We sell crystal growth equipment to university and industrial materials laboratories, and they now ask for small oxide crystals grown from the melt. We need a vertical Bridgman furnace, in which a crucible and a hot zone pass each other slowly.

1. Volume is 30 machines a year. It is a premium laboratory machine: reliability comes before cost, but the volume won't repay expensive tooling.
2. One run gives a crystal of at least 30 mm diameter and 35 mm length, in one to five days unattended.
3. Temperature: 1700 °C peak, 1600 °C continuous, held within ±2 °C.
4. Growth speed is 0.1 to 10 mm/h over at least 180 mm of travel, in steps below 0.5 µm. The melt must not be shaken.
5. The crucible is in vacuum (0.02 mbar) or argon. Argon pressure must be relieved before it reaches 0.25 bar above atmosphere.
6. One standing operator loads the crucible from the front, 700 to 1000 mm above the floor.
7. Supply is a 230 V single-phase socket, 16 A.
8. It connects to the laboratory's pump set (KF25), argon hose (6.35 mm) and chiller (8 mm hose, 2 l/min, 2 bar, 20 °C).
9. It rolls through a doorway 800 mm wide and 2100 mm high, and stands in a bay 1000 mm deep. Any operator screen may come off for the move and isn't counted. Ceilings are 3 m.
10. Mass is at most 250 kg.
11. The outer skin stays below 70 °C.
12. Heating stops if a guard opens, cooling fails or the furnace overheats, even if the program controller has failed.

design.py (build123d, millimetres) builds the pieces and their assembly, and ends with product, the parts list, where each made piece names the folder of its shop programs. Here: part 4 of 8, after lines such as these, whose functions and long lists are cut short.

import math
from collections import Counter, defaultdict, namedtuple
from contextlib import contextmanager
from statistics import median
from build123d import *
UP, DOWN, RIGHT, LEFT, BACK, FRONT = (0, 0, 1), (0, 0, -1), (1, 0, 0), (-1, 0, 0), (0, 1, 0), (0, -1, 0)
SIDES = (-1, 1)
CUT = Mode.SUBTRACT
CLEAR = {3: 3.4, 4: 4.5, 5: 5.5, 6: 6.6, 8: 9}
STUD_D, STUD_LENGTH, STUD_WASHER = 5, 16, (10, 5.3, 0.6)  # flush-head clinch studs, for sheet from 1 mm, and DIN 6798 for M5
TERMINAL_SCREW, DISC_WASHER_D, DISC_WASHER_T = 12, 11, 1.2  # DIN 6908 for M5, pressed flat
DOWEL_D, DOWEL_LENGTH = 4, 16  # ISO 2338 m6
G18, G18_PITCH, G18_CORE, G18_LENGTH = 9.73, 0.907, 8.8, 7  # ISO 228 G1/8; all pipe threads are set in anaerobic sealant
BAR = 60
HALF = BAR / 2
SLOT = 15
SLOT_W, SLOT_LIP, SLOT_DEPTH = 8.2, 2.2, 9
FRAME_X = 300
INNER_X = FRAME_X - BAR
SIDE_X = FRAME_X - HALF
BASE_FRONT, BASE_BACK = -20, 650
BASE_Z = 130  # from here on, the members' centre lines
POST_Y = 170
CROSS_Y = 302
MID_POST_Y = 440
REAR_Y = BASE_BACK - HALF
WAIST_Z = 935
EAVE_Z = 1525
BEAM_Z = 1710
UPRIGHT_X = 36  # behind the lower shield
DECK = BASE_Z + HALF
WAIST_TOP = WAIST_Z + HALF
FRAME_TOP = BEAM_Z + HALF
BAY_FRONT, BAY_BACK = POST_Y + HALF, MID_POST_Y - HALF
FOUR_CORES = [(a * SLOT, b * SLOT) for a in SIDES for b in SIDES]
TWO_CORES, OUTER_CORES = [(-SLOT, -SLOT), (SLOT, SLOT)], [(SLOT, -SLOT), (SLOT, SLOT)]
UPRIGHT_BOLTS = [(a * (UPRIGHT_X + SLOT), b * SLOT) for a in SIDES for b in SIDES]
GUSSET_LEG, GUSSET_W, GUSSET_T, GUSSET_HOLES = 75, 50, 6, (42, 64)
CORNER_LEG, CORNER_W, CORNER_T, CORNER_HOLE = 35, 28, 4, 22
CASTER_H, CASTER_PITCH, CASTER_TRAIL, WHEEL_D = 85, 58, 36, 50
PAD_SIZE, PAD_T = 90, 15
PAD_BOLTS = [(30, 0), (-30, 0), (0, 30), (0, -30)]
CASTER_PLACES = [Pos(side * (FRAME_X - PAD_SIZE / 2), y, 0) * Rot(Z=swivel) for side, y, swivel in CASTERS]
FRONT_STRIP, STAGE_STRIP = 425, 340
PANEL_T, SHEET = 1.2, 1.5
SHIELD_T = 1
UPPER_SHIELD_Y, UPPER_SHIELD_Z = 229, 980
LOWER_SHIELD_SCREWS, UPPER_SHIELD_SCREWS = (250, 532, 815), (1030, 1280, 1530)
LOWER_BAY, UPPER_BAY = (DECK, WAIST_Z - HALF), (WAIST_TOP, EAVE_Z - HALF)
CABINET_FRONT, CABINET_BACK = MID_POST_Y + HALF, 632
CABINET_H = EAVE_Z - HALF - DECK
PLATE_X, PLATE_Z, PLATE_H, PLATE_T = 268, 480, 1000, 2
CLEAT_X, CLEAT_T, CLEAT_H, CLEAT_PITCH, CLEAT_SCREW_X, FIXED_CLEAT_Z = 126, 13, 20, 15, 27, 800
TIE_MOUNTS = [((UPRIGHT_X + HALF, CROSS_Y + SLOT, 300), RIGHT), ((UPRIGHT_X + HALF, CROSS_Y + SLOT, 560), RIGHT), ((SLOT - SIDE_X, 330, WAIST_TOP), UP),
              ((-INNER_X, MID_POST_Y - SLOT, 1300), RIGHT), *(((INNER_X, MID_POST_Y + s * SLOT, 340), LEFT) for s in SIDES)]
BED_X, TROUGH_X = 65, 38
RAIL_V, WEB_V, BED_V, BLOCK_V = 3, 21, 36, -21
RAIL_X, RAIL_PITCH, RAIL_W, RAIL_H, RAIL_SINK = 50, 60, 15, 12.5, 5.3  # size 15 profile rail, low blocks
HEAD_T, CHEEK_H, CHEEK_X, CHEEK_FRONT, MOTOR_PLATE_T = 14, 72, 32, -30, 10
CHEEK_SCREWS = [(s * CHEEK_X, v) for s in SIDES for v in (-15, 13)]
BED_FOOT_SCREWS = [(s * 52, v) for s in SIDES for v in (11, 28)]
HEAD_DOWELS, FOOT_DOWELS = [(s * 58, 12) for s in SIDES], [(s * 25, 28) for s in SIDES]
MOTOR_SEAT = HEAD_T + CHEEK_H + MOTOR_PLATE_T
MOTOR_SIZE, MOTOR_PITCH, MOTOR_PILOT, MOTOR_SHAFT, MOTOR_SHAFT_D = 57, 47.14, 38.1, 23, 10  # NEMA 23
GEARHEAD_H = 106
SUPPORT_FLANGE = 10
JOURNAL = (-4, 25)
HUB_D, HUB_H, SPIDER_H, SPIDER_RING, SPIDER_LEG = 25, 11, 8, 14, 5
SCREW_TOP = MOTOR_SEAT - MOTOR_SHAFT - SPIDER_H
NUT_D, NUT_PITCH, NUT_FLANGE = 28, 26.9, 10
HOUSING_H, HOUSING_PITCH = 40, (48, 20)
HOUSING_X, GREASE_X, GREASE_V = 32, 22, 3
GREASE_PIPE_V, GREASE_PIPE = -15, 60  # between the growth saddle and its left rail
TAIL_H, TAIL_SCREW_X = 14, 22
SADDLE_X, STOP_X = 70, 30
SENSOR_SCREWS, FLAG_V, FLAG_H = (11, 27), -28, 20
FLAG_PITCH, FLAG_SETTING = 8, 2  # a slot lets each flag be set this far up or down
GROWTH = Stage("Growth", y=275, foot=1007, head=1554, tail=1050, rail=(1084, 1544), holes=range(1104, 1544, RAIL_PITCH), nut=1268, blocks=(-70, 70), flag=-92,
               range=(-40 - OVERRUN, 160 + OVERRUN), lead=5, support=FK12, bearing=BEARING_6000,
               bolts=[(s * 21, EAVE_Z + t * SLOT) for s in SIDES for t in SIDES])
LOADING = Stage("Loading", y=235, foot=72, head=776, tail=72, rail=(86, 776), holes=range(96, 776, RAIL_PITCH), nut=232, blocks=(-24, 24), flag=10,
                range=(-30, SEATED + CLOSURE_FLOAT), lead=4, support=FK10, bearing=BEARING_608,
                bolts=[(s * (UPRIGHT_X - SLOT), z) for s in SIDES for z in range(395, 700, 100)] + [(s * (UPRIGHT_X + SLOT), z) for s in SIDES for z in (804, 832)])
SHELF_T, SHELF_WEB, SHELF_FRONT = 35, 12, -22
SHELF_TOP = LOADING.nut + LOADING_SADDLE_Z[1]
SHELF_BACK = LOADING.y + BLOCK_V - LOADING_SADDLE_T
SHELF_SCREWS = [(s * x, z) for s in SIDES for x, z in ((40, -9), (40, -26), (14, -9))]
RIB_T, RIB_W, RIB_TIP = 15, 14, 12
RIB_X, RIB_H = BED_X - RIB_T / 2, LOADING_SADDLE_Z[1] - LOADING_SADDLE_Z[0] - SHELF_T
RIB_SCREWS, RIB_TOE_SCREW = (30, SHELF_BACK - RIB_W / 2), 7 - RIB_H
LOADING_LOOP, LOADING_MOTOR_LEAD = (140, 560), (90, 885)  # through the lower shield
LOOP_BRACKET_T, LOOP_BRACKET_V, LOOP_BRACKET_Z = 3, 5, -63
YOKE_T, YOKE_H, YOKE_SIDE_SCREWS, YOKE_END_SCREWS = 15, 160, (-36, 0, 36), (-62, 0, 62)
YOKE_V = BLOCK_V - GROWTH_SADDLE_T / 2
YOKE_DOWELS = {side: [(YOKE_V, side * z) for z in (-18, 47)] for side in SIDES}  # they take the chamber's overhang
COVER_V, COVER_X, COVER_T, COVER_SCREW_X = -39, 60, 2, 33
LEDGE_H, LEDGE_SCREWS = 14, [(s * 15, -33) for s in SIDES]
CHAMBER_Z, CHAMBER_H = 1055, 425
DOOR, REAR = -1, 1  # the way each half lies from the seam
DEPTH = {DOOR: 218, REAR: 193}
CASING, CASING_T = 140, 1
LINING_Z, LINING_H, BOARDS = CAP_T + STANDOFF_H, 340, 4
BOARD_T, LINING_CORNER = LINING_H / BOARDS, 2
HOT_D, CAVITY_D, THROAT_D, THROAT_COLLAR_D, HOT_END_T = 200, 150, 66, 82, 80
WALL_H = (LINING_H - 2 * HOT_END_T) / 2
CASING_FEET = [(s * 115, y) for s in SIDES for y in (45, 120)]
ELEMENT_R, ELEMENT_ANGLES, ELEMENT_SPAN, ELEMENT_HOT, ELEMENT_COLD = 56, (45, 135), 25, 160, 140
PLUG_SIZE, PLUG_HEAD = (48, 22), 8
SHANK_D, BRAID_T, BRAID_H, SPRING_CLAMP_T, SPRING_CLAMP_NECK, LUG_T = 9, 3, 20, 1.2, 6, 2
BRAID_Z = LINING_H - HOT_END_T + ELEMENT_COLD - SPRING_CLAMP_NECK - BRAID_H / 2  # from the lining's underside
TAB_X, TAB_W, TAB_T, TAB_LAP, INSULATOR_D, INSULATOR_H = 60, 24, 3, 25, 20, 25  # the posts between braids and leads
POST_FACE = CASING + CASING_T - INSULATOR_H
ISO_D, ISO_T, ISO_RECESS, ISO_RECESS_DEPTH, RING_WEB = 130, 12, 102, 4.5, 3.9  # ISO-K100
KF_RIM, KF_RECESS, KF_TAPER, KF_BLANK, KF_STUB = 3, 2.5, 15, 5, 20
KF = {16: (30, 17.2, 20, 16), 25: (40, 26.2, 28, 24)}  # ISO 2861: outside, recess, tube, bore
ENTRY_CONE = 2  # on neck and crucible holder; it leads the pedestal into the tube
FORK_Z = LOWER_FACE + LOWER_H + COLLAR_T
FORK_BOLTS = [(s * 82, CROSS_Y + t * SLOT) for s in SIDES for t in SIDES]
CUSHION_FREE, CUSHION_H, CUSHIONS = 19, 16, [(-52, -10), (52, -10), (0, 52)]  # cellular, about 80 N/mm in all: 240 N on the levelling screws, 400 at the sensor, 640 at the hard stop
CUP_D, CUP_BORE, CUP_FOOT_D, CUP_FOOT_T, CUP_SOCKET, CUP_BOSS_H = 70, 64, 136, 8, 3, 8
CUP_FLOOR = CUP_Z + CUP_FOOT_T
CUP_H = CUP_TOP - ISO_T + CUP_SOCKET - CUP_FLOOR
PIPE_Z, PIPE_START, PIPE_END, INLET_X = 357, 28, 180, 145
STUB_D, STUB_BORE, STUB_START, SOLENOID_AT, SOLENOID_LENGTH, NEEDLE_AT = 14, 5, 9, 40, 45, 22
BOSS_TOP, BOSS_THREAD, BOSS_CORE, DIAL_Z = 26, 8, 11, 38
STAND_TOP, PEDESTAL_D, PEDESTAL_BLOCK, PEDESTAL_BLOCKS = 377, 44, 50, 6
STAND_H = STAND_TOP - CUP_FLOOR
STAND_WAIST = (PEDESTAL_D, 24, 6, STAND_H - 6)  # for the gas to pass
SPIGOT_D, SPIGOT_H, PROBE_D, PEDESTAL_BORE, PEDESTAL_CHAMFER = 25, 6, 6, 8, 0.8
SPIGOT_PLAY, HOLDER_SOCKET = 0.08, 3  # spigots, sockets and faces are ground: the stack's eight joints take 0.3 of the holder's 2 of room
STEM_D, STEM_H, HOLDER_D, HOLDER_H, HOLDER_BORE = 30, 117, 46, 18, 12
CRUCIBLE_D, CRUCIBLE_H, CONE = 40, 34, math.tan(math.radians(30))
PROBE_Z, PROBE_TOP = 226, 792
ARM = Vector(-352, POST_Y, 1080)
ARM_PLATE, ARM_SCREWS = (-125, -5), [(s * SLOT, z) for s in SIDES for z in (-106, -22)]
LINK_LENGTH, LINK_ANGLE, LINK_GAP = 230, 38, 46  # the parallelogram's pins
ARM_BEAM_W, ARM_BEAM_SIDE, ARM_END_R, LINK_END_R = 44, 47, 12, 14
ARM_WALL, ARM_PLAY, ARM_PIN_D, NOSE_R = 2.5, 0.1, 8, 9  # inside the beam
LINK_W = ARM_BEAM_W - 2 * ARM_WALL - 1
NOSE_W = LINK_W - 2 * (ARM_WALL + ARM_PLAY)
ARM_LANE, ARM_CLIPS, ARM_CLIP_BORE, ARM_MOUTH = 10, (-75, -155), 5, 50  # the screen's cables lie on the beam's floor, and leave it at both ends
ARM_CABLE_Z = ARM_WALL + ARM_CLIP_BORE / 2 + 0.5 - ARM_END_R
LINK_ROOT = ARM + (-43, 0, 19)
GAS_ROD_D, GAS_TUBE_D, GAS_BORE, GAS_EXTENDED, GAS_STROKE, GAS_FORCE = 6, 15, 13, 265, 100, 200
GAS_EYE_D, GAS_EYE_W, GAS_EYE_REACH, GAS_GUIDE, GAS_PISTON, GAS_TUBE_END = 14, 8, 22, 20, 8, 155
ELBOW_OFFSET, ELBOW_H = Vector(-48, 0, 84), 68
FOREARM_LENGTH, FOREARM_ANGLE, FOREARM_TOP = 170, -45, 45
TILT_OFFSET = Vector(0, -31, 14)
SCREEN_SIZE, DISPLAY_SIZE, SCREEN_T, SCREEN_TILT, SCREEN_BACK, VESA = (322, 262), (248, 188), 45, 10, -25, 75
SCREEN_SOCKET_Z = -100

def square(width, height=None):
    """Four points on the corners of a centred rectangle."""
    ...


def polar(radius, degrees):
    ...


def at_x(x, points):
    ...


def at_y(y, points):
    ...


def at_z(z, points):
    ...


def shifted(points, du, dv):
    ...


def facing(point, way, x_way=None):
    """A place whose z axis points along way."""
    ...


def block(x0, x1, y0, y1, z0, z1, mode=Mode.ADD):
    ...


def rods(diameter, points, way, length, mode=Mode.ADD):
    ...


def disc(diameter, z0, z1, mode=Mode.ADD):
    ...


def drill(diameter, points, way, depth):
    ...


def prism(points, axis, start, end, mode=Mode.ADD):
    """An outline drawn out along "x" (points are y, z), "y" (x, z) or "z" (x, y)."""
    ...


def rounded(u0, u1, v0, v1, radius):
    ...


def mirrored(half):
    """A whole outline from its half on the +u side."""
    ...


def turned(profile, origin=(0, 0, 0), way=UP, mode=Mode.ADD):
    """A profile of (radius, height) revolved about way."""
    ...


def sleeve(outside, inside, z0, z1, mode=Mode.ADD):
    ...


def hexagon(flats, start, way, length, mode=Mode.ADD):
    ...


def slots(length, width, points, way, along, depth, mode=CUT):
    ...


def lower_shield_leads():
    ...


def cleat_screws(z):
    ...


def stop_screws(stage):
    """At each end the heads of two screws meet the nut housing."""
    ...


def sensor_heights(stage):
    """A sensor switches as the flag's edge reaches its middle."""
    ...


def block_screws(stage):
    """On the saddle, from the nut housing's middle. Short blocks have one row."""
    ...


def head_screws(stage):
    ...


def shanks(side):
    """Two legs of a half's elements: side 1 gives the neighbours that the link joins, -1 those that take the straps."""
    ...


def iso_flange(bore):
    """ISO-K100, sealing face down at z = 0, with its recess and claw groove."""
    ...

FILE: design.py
def make_closure_foot():
    with BuildPart() as foot:
        turned([(0, -CUP_BOSS_H), (12, -CUP_BOSS_H), (12, 0), (CUP_FOOT_D / 2, 0), (CUP_FOOT_D / 2, CUP_FOOT_T - 0.5), (CUP_FOOT_D / 2 - 0.5, CUP_FOOT_T), (CUP_BORE / 2 - 0.05, CUP_FOOT_T),
                (CUP_BORE / 2 - 0.05, CUP_FOOT_T + CUP_SOCKET), (PEDESTAL_D / 2, CUP_FOOT_T + CUP_SOCKET), (PEDESTAL_D / 2, CUP_FOOT_T), (0, CUP_FOOT_T)])
        disc(G18, -CUP_BOSS_H, CUP_FOOT_T, CUT)
        drill(6, at_z(0, CUSHIONS), UP, CUP_FOOT_T)
    return foot.part


def make_closure_wall():
    with BuildPart() as wall:
        sleeve(CUP_D, CUP_BORE, 0, CUP_H)
        drill(KF[25][2], [(0, 0, PIPE_Z - CUP_FLOOR)], RIGHT, CUP_D)
    return wall.part


def make_closure_flange():
    with BuildPart() as flange:
        iso_flange(CUP_BORE)
        disc(CUP_D + 0.1, ISO_T - CUP_SOCKET, ISO_T, CUT)
    return flange.part


def make_pump_pipe():
    """Along z from the closure's axis; -x is up and -y is forward once it is welded in."""
    with BuildPart() as pipe:
        sleeve(*KF[25][2:], PIPE_START, PIPE_END - KF_STUB)
        drill(STUB_D, [(0, 0, INLET_X)], LEFT, 20)
        drill(STUB_D, [(0, 0, INLET_X)], FRONT, 20)
    return pipe.part


def make_gauge_boss():
    with BuildPart() as boss:
        turned([(STUB_BORE / 2, STUB_START), (STUB_D / 2, STUB_START), (STUB_D / 2, 14), (8, 14), (8, BOSS_TOP), (STUB_BORE / 2, BOSS_TOP)])
        disc(G18_CORE, BOSS_TOP - BOSS_CORE, BOSS_TOP, CUT)
        disc(G18, BOSS_TOP - BOSS_THREAD, BOSS_TOP, CUT)
    return boss.part


def make_dial_gauge():
    with BuildPart() as gauge:
        disc(G18, -G18_LENGTH, 0)
        block(-7, 7, -7, 7, 0, 12)
        turned([(0, -13), (28, -13, 3), (28, 9), (30, 9), (30, 15, 2), (26, 15), (26, 10), (0, 10)], (0, 0, DIAL_Z), FRONT)
        disc(9, DIAL_Z + 26, DIAL_Z + 33)  # fill plug
        disc(3, -G18_LENGTH, 5, CUT)
    return gauge.part


def make_dial_face():
    with BuildPart() as dial:
        rods(52, [(0, -10, DIAL_Z)], FRONT, 1)
        with BuildSketch(Plane((0, -11, DIAL_Z), x_dir=RIGHT, z_dir=FRONT)), PolarLocations(21, 11, -45, 297):
            Rectangle(5, 0.8)
        extrude(amount=-0.3, mode=CUT)
        drill(2, [(0, -10, DIAL_Z)], FRONT, 1)
    return dial.part


def make_dial_pointer():
    with BuildPart() as pointer:
        with BuildSketch(Plane((0, -11, DIAL_Z), x_dir=(-1, 0, 1.6), z_dir=FRONT)):
            Polygon((-7, -1.5), (20, -0.4), (20, 0.4), (-7, 1.5), align=None)
            Circle(3)
        extrude(amount=1.2)
        rods(2, [(0, -10, DIAL_Z)], FRONT, 1)
    return pointer.part


def make_closure_cushion(diameter):
    with BuildPart() as cushion:
        sleeve(diameter, CLEAR[6], -CUSHION_FREE / 2, CUSHION_FREE / 2)
    return cushion.part


def make_probe_fitting():
    with BuildPart() as fitting:
        disc(G18, -G18_LENGTH, 0)
        hexagon(14, (0, 0, 0), UP, 6)
        disc(11, 6, 14)
        hexagon(14, (0, 0, 14), UP, 13)
        disc(PROBE_D, -G18_LENGTH, 27, CUT)
    return fitting.part


def make_crucible_thermocouple():
    with BuildPart() as couple:
        turned([(0, 0), (12, 0, 2), (12, 9), (10, 9), (10, 13), (12, 13), (12, 22, 2), (5, 22), (5, 55), (PROBE_D / 2, 55), (PROBE_D / 2, PROBE_TOP - PROBE_Z, 2), (0, PROBE_TOP - PROBE_Z)])
    return couple.part


def pedestal_section(diameter, height):
    """A cylinder with a spigot on top and a bore for the thermocouple."""
    r, spigot, edge = diameter / 2, (SPIGOT_D - SPIGOT_PLAY) / 2, PEDESTAL_CHAMFER
    turned([(PEDESTAL_BORE / 2, 0), (r - edge, 0), (r, edge), (r, height - edge), (r - edge, height), (spigot, height), (spigot, height + SPIGOT_H - 0.5), (PEDESTAL_BORE / 2, height + SPIGOT_H - 0.5)])


def make_pedestal_stand():
    with BuildPart() as stand:
        pedestal_section(PEDESTAL_D - 0.1, STAND_H)
        sleeve(*STAND_WAIST, CUT)
    return stand.part


def make_pedestal_block():
    with BuildPart() as part:
        pedestal_section(PEDESTAL_D, PEDESTAL_BLOCK)
        disc(SPIGOT_D, 0, SPIGOT_H, CUT)
    return part.part


def make_pedestal_stem():
    with BuildPart() as stem:
        sleeve(STEM_D, SPIGOT_D, 0, STEM_H + HOLDER_SOCKET)
    return stem.part


def make_crucible_holder():
    """The crucible's 120 degree point sits in its cone."""
    r, socket, bore = CRUCIBLE_D / 2, (STEM_D + SPIGOT_PLAY) / 2, HOLDER_BORE / 2
    with BuildPart() as holder:
        turned([(socket, 0), (HOLDER_D / 2, 0, 2), (HOLDER_D / 2, HOLDER_H - 2 * ENTRY_CONE), (HOLDER_D / 2 - ENTRY_CONE, HOLDER_H),
                (r, HOLDER_H), (bore, HOLDER_H - (r - bore) * CONE), (bore, HOLDER_SOCKET), (socket, HOLDER_SOCKET)])
    return holder.part


def make_crucible():
    """z = 0 is where the cone meets the wall."""
    r, wall = CRUCIBLE_D / 2, 2.5
    with BuildPart() as crucible:
        turned([(0, -r * CONE), (r, 0), (r, CRUCIBLE_H), (r - wall, CRUCIBLE_H), (r - wall, 1.5), (0, 1.5 - (r - wall) * CONE)])
    return crucible.part


# ---------------------------------------------------------------- Screen and arm

def arm_pin(top):
    """A swivel pin with a retaining collar, hanging from z = top."""
    turned([(0, -25), (12, -25), (12, -20), (10, -20), (10, top), (0, top)])


def arm_socket(at):
    turned([(0, -25.1), (12.05, -25.1), (12.05, -19.9), (10.05, -19.9), (10.05, 0), (0, 0)], at, mode=CUT)


def make_arm_bracket():
    """The origin is on the swing axis, in the knuckle's top."""
    wall = -FRAME_X - ARM.X
    with BuildPart() as bracket:
        prism(rounded(-25, 25, *ARM_PLATE, 16), "x", wall - 8, wall)
        turned([(0, -67), (24, -67, 4), (24, 0), (0, 0)])
        prism([(0, -8), (wall - 8, -8), (wall - 8, -115), (18, -100, 10), (18, -67), (0, -67)], "y", -8, 8)
        arm_socket((0, 0, 0))
        drill(CLEAR[6], at_x(wall, ARM_SCREWS), LEFT, 8)
    return bracket.part


def make_arm_washer():
    with BuildPart() as washer:
        sleeve(47, 20.2, 0, 4)
    return washer.part

def arm_pivots(x, z, spring_z):
    """A nose's two pins: the lower is riveted over the beam, the upper lies flush in the link. The gas spring's eye takes the one at spring_z."""
    fork, inside, outside = GAS_EYE_W / 2 + ARM_PLAY, ARM_BEAM_W / 2 - ARM_WALL - ARM_PLAY, ARM_BEAM_W / 2 + ARM_PLAY
    rods(11, [(x, -inside, z)], BACK, 2 * inside)
    block(x - NOSE_R, x + NOSE_R, -fork, fork, spring_z - 2 * NOSE_R, spring_z + 2 * NOSE_R, CUT)
    rods(ARM_PIN_D, [(x, -outside, z)], BACK, 2 * outside)
    rods(ARM_PIN_D, [(x, -LINK_W / 2, z + LINK_GAP)], BACK, LINK_W)
    for side in SIDES:
        turned([(0, 0), (7, 0), (6, 1.2), (0, 1.2)], (x, side * outside, z), (0, side, 0))


def arm_eyes(width):
    drill(ARM_PIN_D + ARM_PLAY, at_y(-width / 2, [(0, 0), (-LINK_LENGTH, 0)]), BACK, width)


def make_arm_shoulder():
    x, _, z = LINK_ROOT - ARM
    top = z + LINK_GAP + NOSE_R
    with BuildPart() as shoulder:
        turned([(0, 4), (23, 4), (23, top, 3), (0, top)])
        arm_pin(4)
        prism([(0, 5), (x + NOSE_R, z - NOSE_R), (x - NOSE_R, z - NOSE_R, NOSE_R), (x - NOSE_R, top, NOSE_R), (0, top)], "y", -NOSE_W / 2, NOSE_W / 2)
        arm_pivots(x, z, z)
    return shoulder.part


def make_arm_beam():
    """The deep die-cast trough on the lower pins, which hides the gas spring, the cables and the link's sides. The origin is the shoulder's pin."""
    r, top, tip = ARM_END_R, ARM_BEAM_SIDE, -LINK_LENGTH
    half, inside = ARM_BEAM_W / 2, ARM_BEAM_W / 2 - ARM_WALL
    cos, sin = polar(1, LINK_ANGLE)
    with BuildPart() as beam:
        prism([((r + r * sin) / cos, -r, r), ((r - top * sin) / cos, top, 6), (tip - 6, top, 10), (tip - r - 1, -r, r)], "y", -half, half)
        prism(mirrored([(half, -r, ARM_WALL), (half, top)]), "x", tip - 3 * r, 3 * r, Mode.INTERSECT)
        block(tip - 3 * r, 3 * r, -inside, inside, ARM_WALL - r, top, CUT)
        slots(2 * ARM_MOUTH, 2 * inside, [(0, 0, 0), (tip, 0, 0)], DOWN, RIGHT, r)
        for x in ARM_CLIPS:
            block(x - 3, x + 3, -inside, inside, ARM_WALL - r, ARM_CABLE_Z + 4)
            drill(ARM_CLIP_BORE, [(x - 3, s * ARM_LANE, ARM_CABLE_Z) for s in SIDES], RIGHT, 6)
        arm_eyes(ARM_BEAM_W)
    return beam.part


def make_arm_link():
    """On the upper pins, it keeps the elbow upright. Its back closes the beam, and stops the lift on the noses."""
    r, half, inside = LINK_END_R, LINK_W / 2, LINK_W / 2 - ARM_WALL
    back = NOSE_R / math.cos(math.radians(LINK_ANGLE))
    with BuildPart() as link:
        slots(LINK_LENGTH + 2 * r, 2 * r, [(-LINK_LENGTH / 2, -half, 0)], BACK, RIGHT, LINK_W, Mode.ADD)
        prism(mirrored([(half, -r), (half, r, 4)]), "x", -LINK_LENGTH - r, r, Mode.INTERSECT)
        block(-LINK_LENGTH, 0, -inside, inside, -r, back, CUT)
        for end, outward in ((0, 1), (-LINK_LENGTH, -1)):
            block(end, end + outward * r, -inside, inside, -r, r, CUT)
        arm_eyes(LINK_W)
    return link.part


def gas_spring_eye():
    rods(GAS_EYE_D, [(0, -GAS_EYE_W / 2, 0)], BACK, GAS_EYE_W)
    drill(ARM_PIN_D + ARM_PLAY, [(0, -GAS_EYE_W / 2, 0)], BACK, GAS_EYE_W)


def make_gas_spring_tube():
    """It hangs from its eye, which is the origin."""
    rod, bore, r, head = GAS_ROD_D / 2, GAS_BORE / 2, GAS_TUBE_D / 2, GAS_GUIDE - GAS_TUBE_END
    floor, guide = head + GAS_PISTON + GAS_STROKE, rod + ARM_PLAY / 2
    with BuildPart() as tube:
        turned([(0, 0), (rod, 0), (rod, -GAS_EYE_REACH), (r, -GAS_EYE_REACH, 2), (r, -GAS_TUBE_END, 2), (guide, -GAS_TUBE_END), (guide, head), (bore, head), (bore, floor), (0, floor)])
        gas_spring_eye()
    return tube.part


def make_gas_spring_rod():
    """With its piston; it stands on its eye, which is the origin."""
    piston = GAS_EXTENDED + GAS_GUIDE - GAS_TUBE_END
    with BuildPart() as rod:
        disc(GAS_ROD_D, 0, piston)
        disc(GAS_BORE - ARM_PLAY, piston, piston + GAS_PISTON)
        gas_spring_eye()
    return rod.part


def make_arm_elbow():
    """The origin is the beam's pin."""
    x, _, top = ELBOW_OFFSET
    foot, ledge = top - ELBOW_H, LINK_GAP + NOSE_R
    with BuildPart() as elbow:
        turned([(0, foot), (23, foot, 3), (23, top), (0, top)], (x, 0, 0))
        prism([(x, foot), (-NOSE_R, foot, 6), (-NOSE_R, 0), (0, 0), (0, ledge), (-12, ledge), (-14, top - 7, 5), (x, top - 4)], "y", -NOSE_W / 2, NOSE_W / 2)
        slots(LINK_GAP + 2 * NOSE_R, 2 * NOSE_R, [(0, -NOSE_W / 2, LINK_GAP / 2)], BACK, UP, NOSE_W, Mode.ADD)
        arm_pivots(0, 0, LINK_GAP)
        arm_socket(ELBOW_OFFSET)
    return elbow.part


def make_forearm():
    with BuildPart() as forearm:
        turned([(0, 4), (23, 4), (23, FOREARM_TOP + 3, 3), (0, FOREARM_TOP + 3)])
        arm_pin(4)
        slots(FOREARM_LENGTH + 36, 36, [(FOREARM_LENGTH / 2, 0, 15)], UP, RIGHT, FOREARM_TOP - 15, Mode.ADD)
        arm_socket((FOREARM_LENGTH, 0, FOREARM_TOP))
    return forearm.part


def make_arm_wrist():
    _, y, z = TILT_OFFSET
    with BuildPart() as wrist:
        turned([(0, 0), (17, 0), (17, 28, 3), (0, 28)])
        arm_pin(0)
        prism([(0, z - 10), (y - 10, z - 10, 9), (y - 10, z + 10, 9), (0, z + 10)], "x", -10, 10)
        rods(8, [(-18, y, z)], RIGHT, 36)
    return wrist.part


def make_screen_plate():
    """VESA 75; the origin is on the tilt axis."""
    with BuildPart() as plate:
        prism(rounded(-46, 46, -46, 46, 8), "y", SCREEN_BACK, SCREEN_BACK + 3)
        for side in SIDES:
            prism([(SCREEN_BACK + 3, -14), (10, -9, 8), (10, 9, 8), (SCREEN_BACK + 3, 14)], "x", side * 10.1, side * 18)
        drill(8.1, [(-18, 0, 0)], RIGHT, 36)
        drill(CLEAR[4], at_y(SCREEN_BACK, square(VESA)), BACK, 3)
    return plate.part


def display_pane(mode):
    width, height = DISPLAY_SIZE
    front = SCREEN_BACK - SCREEN_T
    block(-width / 2, width / 2, front + (mode == Mode.ADD), front + 3, -height / 2, height / 2, mode)


def make_screen_case():
    width, height = SCREEN_SIZE
    front = SCREEN_BACK - SCREEN_T
    with BuildPart() as case:
        prism(rounded(-width / 2, width / 2, -height / 2, height / 2, 10), "y", front, front + 10)
        chamfer(case.edges().group_by(Axis.Y)[0], 2)
        prism(rounded(18 - width / 2, width / 2 - 18, 14 - height / 2, height / 2 - 14, 8), "y", front + 10, SCREEN_BACK)
        display_pane(CUT)
        block(-80, 80, SCREEN_BACK - 25, SCREEN_BACK, -height / 2, SCREEN_SOCKET_Z, CUT)  # socket bay
        drill(4, at_y(SCREEN_BACK, square(VESA)), FRONT, 9)
    return case.part


def make_screen_glass():
    with BuildPart() as glass:
        display_pane(Mode.ADD)
    return glass.part


# ---------------------------------------------------------------- Fitting: each copy's place, body, joins and step

places = defaultdict(list)
bodies = defaultdict(list, frame=[])
joins, order, members = [], [], []
earth_studs = {}  # by sheet: the stud, the point under its lug, the way it points
open_steps, open_body = [order], ["frame"]


def place(piece, where, body=None):
    """Records one more copy of a piece, and gives its name."""
    places[piece].append(where)
    name = f"{piece}-{len(places[piece])}"
    bodies[body or open_body[-1]].append(name)
    return name


def step(names, way=UP, travel=100, **how):
    open_steps[-1].append({"put": names, **(how or {"from": [round(c, 4) for c in Vector(way)], "travel": travel})})
    return names


def put(piece, where, way=UP, travel=100, to=None, by=None, **how):
    """Fits one copy, or a list of them, coming from way; to and by name a join."""
    names = step([place(piece, at) for at in (where if isinstance(where, list) else [where])], way, travel, **how)
    joins.extend([name, to, by] for name in names if to)
    return names if isinstance(where, list) else names[0]


def put_unit(where, parts, way=UP, travel=100):
    """The parts of a bought unit, {piece: body}, in one step."""
    return step([place(piece, where, body) for piece, body in parts.items()], way, travel)


@contextmanager
def group(name, way=UP, travel=100, **how):
    """What is built aside, and then fitted as one."""
    steps = []
    open_steps[-1].append({"group": name, "steps": steps})
    open_steps.append(steps)
    yield steps
    open_steps.pop()
    step(["@" + name], way, travel, **how)


@contextmanager
def moving(body):
    open_body.append(body)
    yield
    open_body.pop()


def screws(piece, points, out, rise=0, then=()):
    """Screws whose heads bear at rise along out from the points; then: further moves that lead out of the machine."""
    travel = int(piece.rpartition("x")[2]) + 1
    how = {"path": [list(Vector(move)) for move in (Vector(out) * travel, *then)]} if then else {}
    return put(piece, [facing(Vector(p) + Vector(out) * rise, out) for p in points], out, travel, **how)


def member(piece, where, axis, length, way=UP, travel=100):
    """A frame member; its slot nuts are slid in before it is fitted."""
    with group(f"{piece.lower()} {len(places[piece]) + 1}", way, travel) as steps:
        name = put(piece, where)
    members.append((name, where.position, Vector(axis), length, steps))
    return name


def member_at(point):
    """The member in whose face the point lies."""
    for entry in members:
        _, start, axis, length, _ = entry
        along = (Vector(point) - start).dot(axis)
        if 0 < along < length and max(abs(c) for c in Vector(point) - start - axis * along) < HALF + 0.01:
            return entry


def slide_in(piece, point, out):
    name, _, axis, length, steps = member_at(point)
    if len(steps) == 1:
        steps.append({"put": [], "from": list(axis), "travel": length + 20})
    steps[1]["put"].append(place(piece, facing(point, out, axis)))
    return steps[1]["put"][-1], name


def slot_screws(piece, points, out, grip, then=()):
    """Screws through grip of metal into slot nuts behind the points."""
    for point in points:
        slide_in("Slot nut", point, out)
    return screws(piece, points, out, grip, then)


def bracket(piece, corner, leg, other_leg, open_side=UP):
    """A gusset or corner bracket in an inside corner of the frame."""
    corner, leg, other_leg = Vector(corner), Vector(leg), Vector(other_leg)
    across = leg.cross(other_leg)
    put(piece, facing(corner, other_leg, leg), (leg + other_leg).normalized(), 30)
    for along, out in ((leg, other_leg), (other_leg, leg)):
        if piece == "Gusset":
            slot_screws("Button screw M6x14", [corner + along * d + across * s * SLOT for d in GUSSET_HOLES for s in SIDES], out, GUSSET_T)
        else:
            slot_screws("Cap screw M6x12", [corner + along * CORNER_HOLE], out, CORNER_T, [along * 25, Vector(open_side) * 150])


def strips(piece, middle, out, along, rows=SIDES):
    """Cover strips in a face's slots, starting either side of middle."""
    across = Vector([abs(c) for c in Vector(out).cross(Vector(along))])
    starts = [Vector(middle) + across * row * SLOT for row in rows]
    put(piece, [facing(p, out, along) for p in starts], out, 12, to=member_at(starts[0] + along)[0], by="snap")


def fit_earth_stud(sheet, point, inward, wall, **how):
    """A clinch stud, flush with the sheet's face at point, its washer and its nut."""
    foot = Vector(point) + Vector(inward) * wall
    earth_studs[sheet] = put("Earth stud", facing(point, inward), -Vector(inward), 30, to=sheet, by="press"), foot, inward
    put("Stud washer", facing(foot, inward), inward, 22, **how)
    put("Nut M5", facing(foot + Vector(inward) * STUD_WASHER[2], inward), inward, 22, **how)


def fit_locating_pins(base, feet, out):
    """A round dowel and a diamond pin, so that the distance of their holes may stray."""
    first, second = (Vector(foot) for foot in feet)
    put("Dowel", facing(first, out), out, 20, to=base, by="press")
    put("Diamond pin", facing(second, out, second - first), out, 20, to=base, by="press")


def fit_tie_mount(point, out):
    name, _, axis, *_ = member_at(point)
    put("Tie mount", facing(point, out, axis), out, 12, to=name, by="snap")


def fit_cleat_nuts(sheet, y, z, out):
    put("Clinch nut M4", [facing(p, out) for p in at_y(y, cleat_screws(z))], out, 10, to=sheet, by="press")


def fit_cleats():
    """They close on the growth loop once it is laid, while the bay is still open at both sides and on top."""
    for body, y, z, out in (("growth carriage", GROWTH.y + LOOP_BRACKET_V, GROWTH.nut + LOOP_BRACKET_Z, BACK), ("frame", CABINET_FRONT, PLATE_Z + FIXED_CLEAT_Z, FRONT)):
        way_out = [Vector(out) * 80, Vector(FRAME_X, 0, 0)]
        with moving(body):
            put("Cable cleat", facing((CLEAT_X, y, z), out, RIGHT), path=[list(move) for move in way_out])
            screws("Cap screw M4x20", at_y(y, cleat_screws(z)), out, CLEAT_T, [Vector(out) * 60, way_out[1]])


def cross_member(piece, y, z, toward=None, flip=0, rows=SIDES):
    """A rail between the two sides; toward is the face that takes its corner brackets."""
    member(piece, Pos(-INNER_X, y, z) * Rot(X=flip), RIGHT, 2 * INNER_X)
    for side in SIDES if toward else ():
        for row in rows:
            bracket("Corner bracket", (side * INNER_X, y + toward[1] * HALF, z + row * SLOT), (-side, 0, 0), toward)


def fit_frame():
    rails = [member("Side rail", Pos(s * SIDE_X, BASE_FRONT, BASE_Z), BACK, BASE_BACK - BASE_FRONT) for s in SIDES]
    cross_member("Cross rail", BASE_FRONT + HALF, BASE_Z)
    for s in SIDES:
        bracket("Gusset", (s * INNER_X, BASE_FRONT + BAR, BASE_Z), (-s, 0, 0), BACK)
    cross_member("Stage rail", CROSS_Y, BASE_Z, BACK)
    cross_member("Cross rail", REAR_Y, BASE_Z, FRONT)
    for k, caster in enumerate(CASTER_PLACES, 1):
        x, y, _ = caster.position
        put("Caster pad", Pos(x, y, CASTER_H), DOWN, 30)
        slot_screws("Cap screw M6x16", at_z(CASTER_H + PAD_T, shifted(PAD_BOLTS, x, y)), DOWN, PAD_T - 7)
        swivel = {"Caster body": f"caster {k}", "Caster foot": f"caster {k}", "Caster thumbwheel": f"caster {k}", "Caster wheel": f"wheel {k}"}
        step([place("Caster plate", Pos(x, y, 0))] + [place(piece, caster, body) for piece, body in swivel.items()], (math.copysign(1, x), 0, 0), 150)
        joins.append([f"Caster thumbwheel-{k}", f"Caster foot-{k}", "press"])
        for dx, dy in square(CASTER_PITCH):
            screws("Button screw M6x12", [(x + dx, y + dy, CASTER_H)], DOWN, 4, [(dx, dy, 0), (0, 0, -CASTER_H)])
    bolt_seat = SLOT_DEPTH + 1 - HALF
    posts = []
    for s in SIDES:
        x = s * SIDE_X
        posts.append(member("Front post", Pos(x, POST_Y, DECK), UP, FRAME_TOP - DECK))
        member("Rear post", Pos(x, MID_POST_Y, DECK), UP, CABINET_H)
        member("Upright", Pos(s * UPRIGHT_X, CROSS_Y, DECK) * Rot(Z=90 - 90 * s), UP, LOWER_BAY[1] - DECK)
        screws("Cap screw M8x70", at_z(BASE_Z + bolt_seat, shifted(FOUR_CORES, x, POST_Y) + shifted(TWO_CORES, x, MID_POST_Y) + [p for p in shifted(UPRIGHT_BOLTS, 0, CROSS_Y) if p[0] * s > 0]), DOWN)
        member("Waist rail", Pos(x, BAY_FRONT, WAIST_Z), BACK, BAY_BACK - BAY_FRONT, (s, 0, 0))
        rails.append(member("Eave rail", Pos(x, BAY_FRONT, EAVE_Z), BACK, BASE_BACK - BAY_FRONT, (s, 0, 0)))
        screws("Cap screw M8x70", at_z(EAVE_Z - bolt_seat, shifted(TWO_CORES, x, MID_POST_Y)), UP)
        for y, z, leg in ((BAY_FRONT, WAIST_Z, BACK), (BAY_BACK, WAIST_Z, FRONT), (BAY_FRONT, EAVE_Z, BACK)):
            bracket("Corner bracket", (x - s * SLOT, y, z - HALF), leg, DOWN, (s, 0, 0))
    cross_member("Stage rail", CROSS_Y, WAIST_Z, BACK, flip=180)
    screws("Cap screw M8x70", at_z(WAIST_Z - bolt_seat, shifted(UPRIGHT_BOLTS, 0, CROSS_Y)), UP)
    cross_member("Cross rail", GROWTH.y + BED_V + HALF, EAVE_Z, BACK)
    cross_member("Cross rail", REAR_Y, EAVE_Z, FRONT, rows=(-1,))  # it carries only the roof's edge
    with group("lower shield", FRONT, 300):
        put("Lower shield", Pos(0, 0, DECK))
        put("Lead grommet", [facing(p, BACK) for p in at_y(CROSS_Y - HALF, lower_shield_leads())], FRONT, 20)
        put("Elbow gland M16", [facing(p, FRONT, DOWN) for p in at_y(CROSS_Y - HALF - SHIELD_T, [LOADING_LOOP])], FRONT, 20)
        put("Gland nut", [facing(p, BACK) for p in at_y(CROSS_Y - HALF, [LOADING_LOOP])], BACK, 20)
    for point, out in TIE_MOUNTS:
        fit_tie_mount(point, out)
    for s in SIDES:
        slot_screws("Button screw M6x8", [(s * INNER_X, POST_Y + SLOT, z) for z in LOWER_SHIELD_SCREWS], (-s, 0, 0), SHIELD_T)
    for s, post, rail in zip(SIDES, posts, rails):
        x = s * SIDE_X
        bracket("Gusset", (x, POST_Y - HALF, DECK), FRONT, UP)
        for point, out, host in (((x, POST_Y, FRAME_TOP), UP, post), ((x, BASE_FRONT, BASE_Z), FRONT, rail), ((x, BASE_BACK, BASE_Z), BACK, rail), ((x, BASE_BACK, EAVE_Z), BACK, rail.replace("Side", "Eave"))):
            put("End cap", facing(point, out, RIGHT), out, 20, to=host, by="press")
        strips("Post face strip", (x, POST_Y - HALF, DECK + GUSSET_LEG), FRONT, UP)
        strips("Toe strip", (x, BASE_FRONT, DECK), UP, BACK)
        strips("Side rail strip", (s * FRAME_X, BASE_FRONT, BASE_Z), (s, 0, 0), BACK, rows=(1,))
        strips("Rear post strip", (s * FRAME_X, MID_POST_Y, DECK), (s, 0, 0), UP)
        strips("Waist strip", (s * FRAME_X, BAY_FRONT, WAIST_Z), (s, 0, 0), BACK, rows=SIDES if s < 0 else (-1,))
        strips("Eave strip", (s * FRAME_X, BAY_FRONT, EAVE_Z), (s, 0, 0), BACK)
    strips("Post side strip", (FRAME_X, POST_Y, DECK), RIGHT, UP)
    strips("Post lower strip", (-FRAME_X, POST_Y, DECK), LEFT, UP)
    strips("Post upper strip", (-FRAME_X, POST_Y, ARM.Z + ARM_PLATE[1]), LEFT, UP)
    strips("Beam strip", (-INNER_X, BASE_FRONT + HALF, DECK), UP, RIGHT)
    strips("Front rail strip", (-FRONT_STRIP / 2, BASE_FRONT, BASE_Z), FRONT, RIGHT)
    strips("Stage rail strip", (-STAGE_STRIP / 2, CROSS_Y - HALF, WAIST_Z), FRONT, RIGHT)
    strips("Stage rail strip", (-STAGE_STRIP / 2, CROSS_Y - HALF, BASE_Z), FRONT, RIGHT, rows=(1,))


def fit_top_beam():
    """Shield and beam go on after the growth stage, which stands behind them."""
    put("Upper shield", Pos(0, 0, UPPER_SHIELD_Z), FRONT, 300)
    for s in SIDES:
        slot_screws("Button screw M6x8", [(s * INNER_X, POST_Y + SLOT, z) for z in UPPER_SHIELD_SCREWS], (-s, 0, 0), SHIELD_T)
    cross_member("Cross rail", POST_Y, BEAM_Z)
    for s in SIDES:
        bracket("Gusset", (s * INNER_X, POST_Y, BEAM_Z - HALF), (-s, 0, 0), DOWN)
    strips("Beam strip", (-INNER_X, POST_Y - HALF, BEAM_Z), FRONT, RIGHT)


def fit_stage(stage):
    """Bed, guides, screw, bearings and motor stand: alike on both stages."""
    name, y = stage.name, stage.y
    carriage, rotor = f"{name.lower()} carriage", f"{name.lower()} screw"
    level = lambda z: Pos(0, y, z)
    plan = lambda z, points: at_z(z, shifted(points, 0, y))
    sized = lambda piece: piece if stage is GROWTH else f"{name} {piece.lower()}"  # the lead screw's ends take the smaller size
    put(f"{name} bed", level(stage.foot))
    fit_locating_pins(f"{name} bed-1", plan(stage.head - DOWEL_LENGTH / 2, HEAD_DOWELS), UP)
    for s in SIDES:
        put(f"{name} rail", Pos(s * RAIL_X, y, stage.rail[0]), FRONT)
        screws("Cap screw M4x16", [(s * RAIL_X, y + RAIL_V, z) for z in stage.holes], FRONT, RAIL_H - RAIL_SINK)
        with moving(carriage):
            put(f"{name} guide block", [Pos(s * RAIL_X, y, stage.nut + z) * Rot(Y=180 * (z < 0)) for z in stage.blocks], DOWN, stage.nut - stage.foot + 120)
    screws("Stop screw M6x12", at_y(y + WEB_V, stop_screws(stage)), FRONT)
    tail_top, flange = stage.tail + TAIL_H, stage.nut - HOUSING_H / 2
    with group(f"{name.lower()} spindle", FRONT):
        screw = place(f"{name} screw", level(tail_top), rotor)
        step([screw, place(f"{name} nut", level(flange), carriage)])
        with moving(carriage):
            put("Growth nut housing" if stage is GROWTH else "Nut housing", level(stage.nut), UP, stage.head + MOTOR_SEAT - flange)
            screws("Cap screw M5x20", plan(flange, square(NUT_PITCH)), DOWN, NUT_FLANGE)
            if stage is GROWTH:
                put("Grease pipe", facing((-HOUSING_X, y + GREASE_PIPE_V, stage.nut), LEFT), LEFT, 20)
                put("Grease nipple", facing((-HOUSING_X - GREASE_PIPE, y + GREASE_PIPE_V, stage.nut), LEFT), LEFT, 20)
            else:
                put("Grease nipple", Pos(GREASE_X, y + GREASE_V, stage.nut + HOUSING_H / 2), UP, 20)
                screws("Set screw M4x4", [(HOUSING_X, y + GREASE_V, stage.nut)], RIGHT)
        inner, _ = put_unit(level(tail_top - stage.bearing.width), {sized("Tail bearing inner ring"): rotor, sized("Tail bearing outer ring"): None}, DOWN, 30)
        joins.append([inner, screw, "press"])
        put(sized("Tail block"), level(stage.tail), DOWN, 30)  # the support unit above takes all the thrust
    screws("Cap screw M5x40", [(s * TAIL_SCREW_X, y + WEB_V, stage.tail + TAIL_H / 2) for s in SIDES], FRONT, 30)
    head_top = stage.head + HEAD_T
    with group(f"{name.lower()} head"):
        put(f"{name} head plate", level(stage.head))
        put("Motor cheek", [Pos(s * CHEEK_X, y, head_top) for s in SIDES])
        screws("Cap screw M4x16", plan(head_top, CHEEK_SCREWS), DOWN, HEAD_T - 6)
    screws("Cap screw M5x20", plan(stage.head, head_screws(stage)), UP, HEAD_T - 5.5)
    put_unit(level(head_top), {sized("Support housing"): None, sized("Support rings"): rotor})
    screws("Cap screw M4x16", plan(head_top, square(stage.support.pitch)), UP, SUPPORT_FLANGE - 4)
    with moving(rotor):
        put(sized("Lock nut"), level(stage.head + JOURNAL[1]))
        middle = stage.head + SCREW_TOP
        parts = ("Slip hub", "Slip coupling spider", "Slip coupling hub") if stage is GROWTH else ("Coupling screw hub", "Coupling spider", "Coupling hub")
        seats = level(middle - HUB_H), level(middle), facing((0, y, middle + SPIDER_H + HUB_H), DOWN, BACK)
        lower, _, upper = step([place(piece, at) for piece, at in zip(parts, seats)])
    put("Motor plate", level(head_top + CHEEK_H))
    screws("Cap screw M4x16", plan(head_top + CHEEK_H, CHEEK_SCREWS), UP, MOTOR_PLATE_T - 4.5)
    motor_z = stage.head + MOTOR_SEAT
    shaft = place(f"{name} motor shaft", level(motor_z), rotor)
    if stage is GROWTH:
        step([place("Growth gearhead", level(motor_z)), place("Growth motor", level(motor_z + GEARHEAD_H)), shaft])
    else:
        step([place("Loading motor", level(motor_z)), shaft])
    joins.extend([[lower, screw, "clamp"], [upper, shaft, "clamp"]])
    for s in SIDES:
        screws("Cap screw M4x12", plan(motor_z, [p for p in square(MOTOR_PITCH) if p[0] * s > 0]), UP, 5, [(s * 80, 0, 0)])
    put("Limit sensor", [Pos(BED_X, y, z) for z in sensor_heights(stage)], RIGHT)
    screws("Cap screw M3x25", [(BED_X, y + v, z) for v in SENSOR_SCREWS for z in sensor_heights(stage)], RIGHT, 18)
    with moving(carriage):
        with group(f"{name.lower()} saddle", FRONT):
            put(f"{name} saddle", level(stage.nut))
            if stage is LOADING:
                put("Shelf", Pos(0, 0, SHELF_TOP), FRONT)
                screws("Cap screw M6x25", at_y(y + BLOCK_V - 7, shifted(SHELF_SCREWS, 0, SHELF_TOP)), BACK)
            for s in SIDES if stage is GROWTH else ():
                feet = at_x(s * (SADDLE_X - DOWEL_LENGTH / 2), shifted(YOKE_DOWELS[s], y, stage.nut))
                fit_locating_pins("Growth saddle-1", feet, (s, 0, 0))
        screws("Cap screw M4x16", at_y(y + BLOCK_V, shifted(block_screws(stage), 0, stage.nut)), FRONT, 10)
        screws("Cap screw M5x20", at_y(y + BLOCK_V, shifted(square(*HOUSING_PITCH), 0, stage.nut)), FRONT, 9)
        put("Limit flag", Pos(SADDLE_X, y, stage.nut + stage.flag), RIGHT)
        screws("Button screw M3x6", [(SADDLE_X, y + FLAG_V, stage.nut + stage.flag + s * FLAG_PITCH / 2) for s in SIDES], RIGHT, SHEET)
        for s in SIDES if stage is LOADING else ():
            put("Shelf rib", Pos(s * RIB_X, 0, SHELF_TOP - SHELF_T), (s, 0, 0))
            screws("Cap screw M5x40", [(s * RIB_X, v, SHELF_TOP - 5.5) for v in RIB_SCREWS], UP)
            screws("Cap screw M5x25", [(s * RIB_X, SHELF_BACK, SHELF_TOP - SHELF_T + RIB_TOE_SCREW)], FRONT, RIB_W)


def fit_stages():
    with group("loading stage", FRONT, path=[[0, -100, 0], [0, 0, 110], [0, -400, 0]]):
        fit_stage(LOADING)
    slot_screws("Cap screw M6x16", at_y(CROSS_Y - HALF, LOADING.bolts), FRONT, BED_V - WEB_V - 7 + SHIELD_T)
    y = GROWTH.y
    put("Fork spacer", Pos(0, 0, WAIST_TOP), FRONT, 200)
    with group("growth stage", FRONT, 400):
        fit_stage(GROWTH)
        fit_locating_pins("Growth bed-1", at_z(GROWTH.foot + DOWEL_LENGTH / 2, shifted(FOOT_DOWELS, 0, y)), DOWN)
        put("Lower fork", Pos(0, 0, FORK_Z), DOWN)
        screws("Cap screw M6x25", at_z(GROWTH.foot - 10.5, shifted(BED_FOOT_SCREWS, 0, y)), DOWN)
        put("Cover ledge", Pos(0, y, GROWTH.foot), FRONT, 300)
        screws("Cap screw M4x16", at_z(GROWTH.foot - 7.5, shifted(LEDGE_SCREWS, 0, y)), DOWN)
    slot_screws("Cap screw M6x40", at_z(WAIST_TOP, FORK_BOLTS), UP, GROWTH.foot - 9.5 - WAIST_TOP, [(0, 0, 10), (0, -400, 0)])
    slot_screws("Cap screw M6x16", at_y(y + BED_V, GROWTH.bolts), FRONT, BED_V - WEB_V - 7)
    put("Cover ledge", Pos(0, y, GROWTH.head - LEDGE_H), FRONT)
    screws("Cap screw M4x16", at_z(GROWTH.head, shifted(LEDGE_SCREWS, 0, y)), UP, HEAD_T - 6, [(0, 0, 10), (0, -300, 0)])
    put("Stage cover", Pos(0, y, GROWTH.foot), FRONT)
    screws("Button screw M4x8", [(s * COVER_SCREW_X, y + COVER_V, z) for s in SIDES for z in (GROWTH.foot + LEDGE_H / 2, GROWTH.head - LEDGE_H / 2)], FRONT, COVER_T)
    with moving("growth carriage"):
        for s in SIDES:
            put("Yoke cheek", Pos(s * SADDLE_X, y, GROWTH.nut) * Rot(Y=90 - 90 * s), path=[[s * DOWEL_LENGTH, 0, 0], [0, -100, 0]])
            screws("Cap screw M6x20", [(s * SADDLE_X, y + YOKE_V, GROWTH.nut + z) for z in YOKE_SIDE_SCREWS], (s, 0, 0), YOKE_T - 7)
        put("Mount plate", Pos(0, DEPTH[REAR], GROWTH.nut), FRONT)
        screws("Cap screw M6x20", [(s * (SADDLE_X + YOKE_T / 2), DEPTH[REAR] + 6.5, GROWTH.nut + z) for s in SIDES for z in YOKE_END_SCREWS], FRONT)


def fit_lining(half):
    """One casing with its fibre and two elements; the door's is bored for both thermocouples."""
    turn = Pos(0, 0, CHAMBER_Z + LINING_Z) * Rot(Z=90 - 90 * half)
    level = lambda z: turn * Pos(0, 0, z)
    outward = (0, half, 0)
    floor = put("Casing floor", turn)
    casing = put("Port casing" if half == DOOR else "Casing", turn, to=floor, by="weld")  # TIG stitches
    put("Post tab", [level(BRAID_Z) * Pos(s * TAB_X, CASING + CASING_T, 0) for s in SIDES], outward, 20, to=casing, by="weld")
    put("Standoff M4", [turn * facing(p, DOWN) for p in CASING_FEET], UP, LINING_H + 20, to=floor, by="press")
    boards = [put("Backup port board" if (k, half) == (2, DOOR) else "Backup board", level(k * BOARD_T), UP, LINING_H) for k in range(BOARDS)]
    roof_z = LINING_H - HOT_END_T
    layers = [("Hot floor", 0), ("Hot wall", HOT_END_T), ("Hot port wall" if half == DOOR else "Hot wall", HOT_END_T + WALL_H), ("Hot roof", roof_z)]
    for (piece, z), board in zip(layers, boards):
        roof = put(piece, level(z), UP, LINING_H, to=board, by="glue")  # the lining's "glue" is alumina cement for 1800 C
    joins.extend([lower, upper, "glue"] for lower, upper in zip(boards, boards[1:]))
    put("Throat collar", level(LINING_H), to=roof, by="glue")
    for angle in ELEMENT_ANGLES:
        at = level(roof_z) * Pos(polar(ELEMENT_R, angle)) * Rot(Z=angle + 90)
        with group(f"element {len(places['Heating element']) + 1}", UP, ELEMENT_HOT + HOT_END_T + 90):
            element = put("Heating element", at)
            plug = put("Element plug", at, UP, ELEMENT_COLD + 10)
            put("Element holder", at * Pos(0, 0, HOT_END_T + PLUG_HEAD), to=element, by="clamp")
        joins.extend([[plug, roof, "rests"], [element.replace("Heating element", "Element holder"), plug, "rests"]])
    fit_braids(level(BRAID_Z), half)


def fit_braids(level, half):
    """The elements hang free: slack braids join them to each other, and to two posts that take the leads' pull."""
    outward, inward, z = (0, half, 0), (0, -half, 0), level.position.Z
    elements = [f"Heating element-{len(places['Heating element']) - k}" for k in (0, 1)]
    posts = [(s * TAB_X, z) for s in SIDES]
    put("Terminal post", [facing(p, outward) for p in at_y(half * POST_FACE, posts)])
    screws("Button screw M5x10", at_y(half * (CASING + CASING_T), posts), outward, TAB_T)
    link = put("Element link", level)
    for side, element, inner, outer in zip(SIDES, elements, shanks(1), shanks(-1)):
        strap = put("Element strap", level * Rot(Y=90 - 90 * side))
        for end, shank, angle in ((link, inner, 90), (strap, outer, 90 - 90 * side)):
            terminal = put("Element terminal", level * Pos(shank) * Rot(Z=angle), to=end, by="clamp")
            joins.append([terminal, element, "clamp"])
    screws("Terminal screw M5x12", at_y(half * POST_FACE, posts), inward, BRAID_T + LUG_T + DISC_WASHER_T, [(0, 0, 100)])
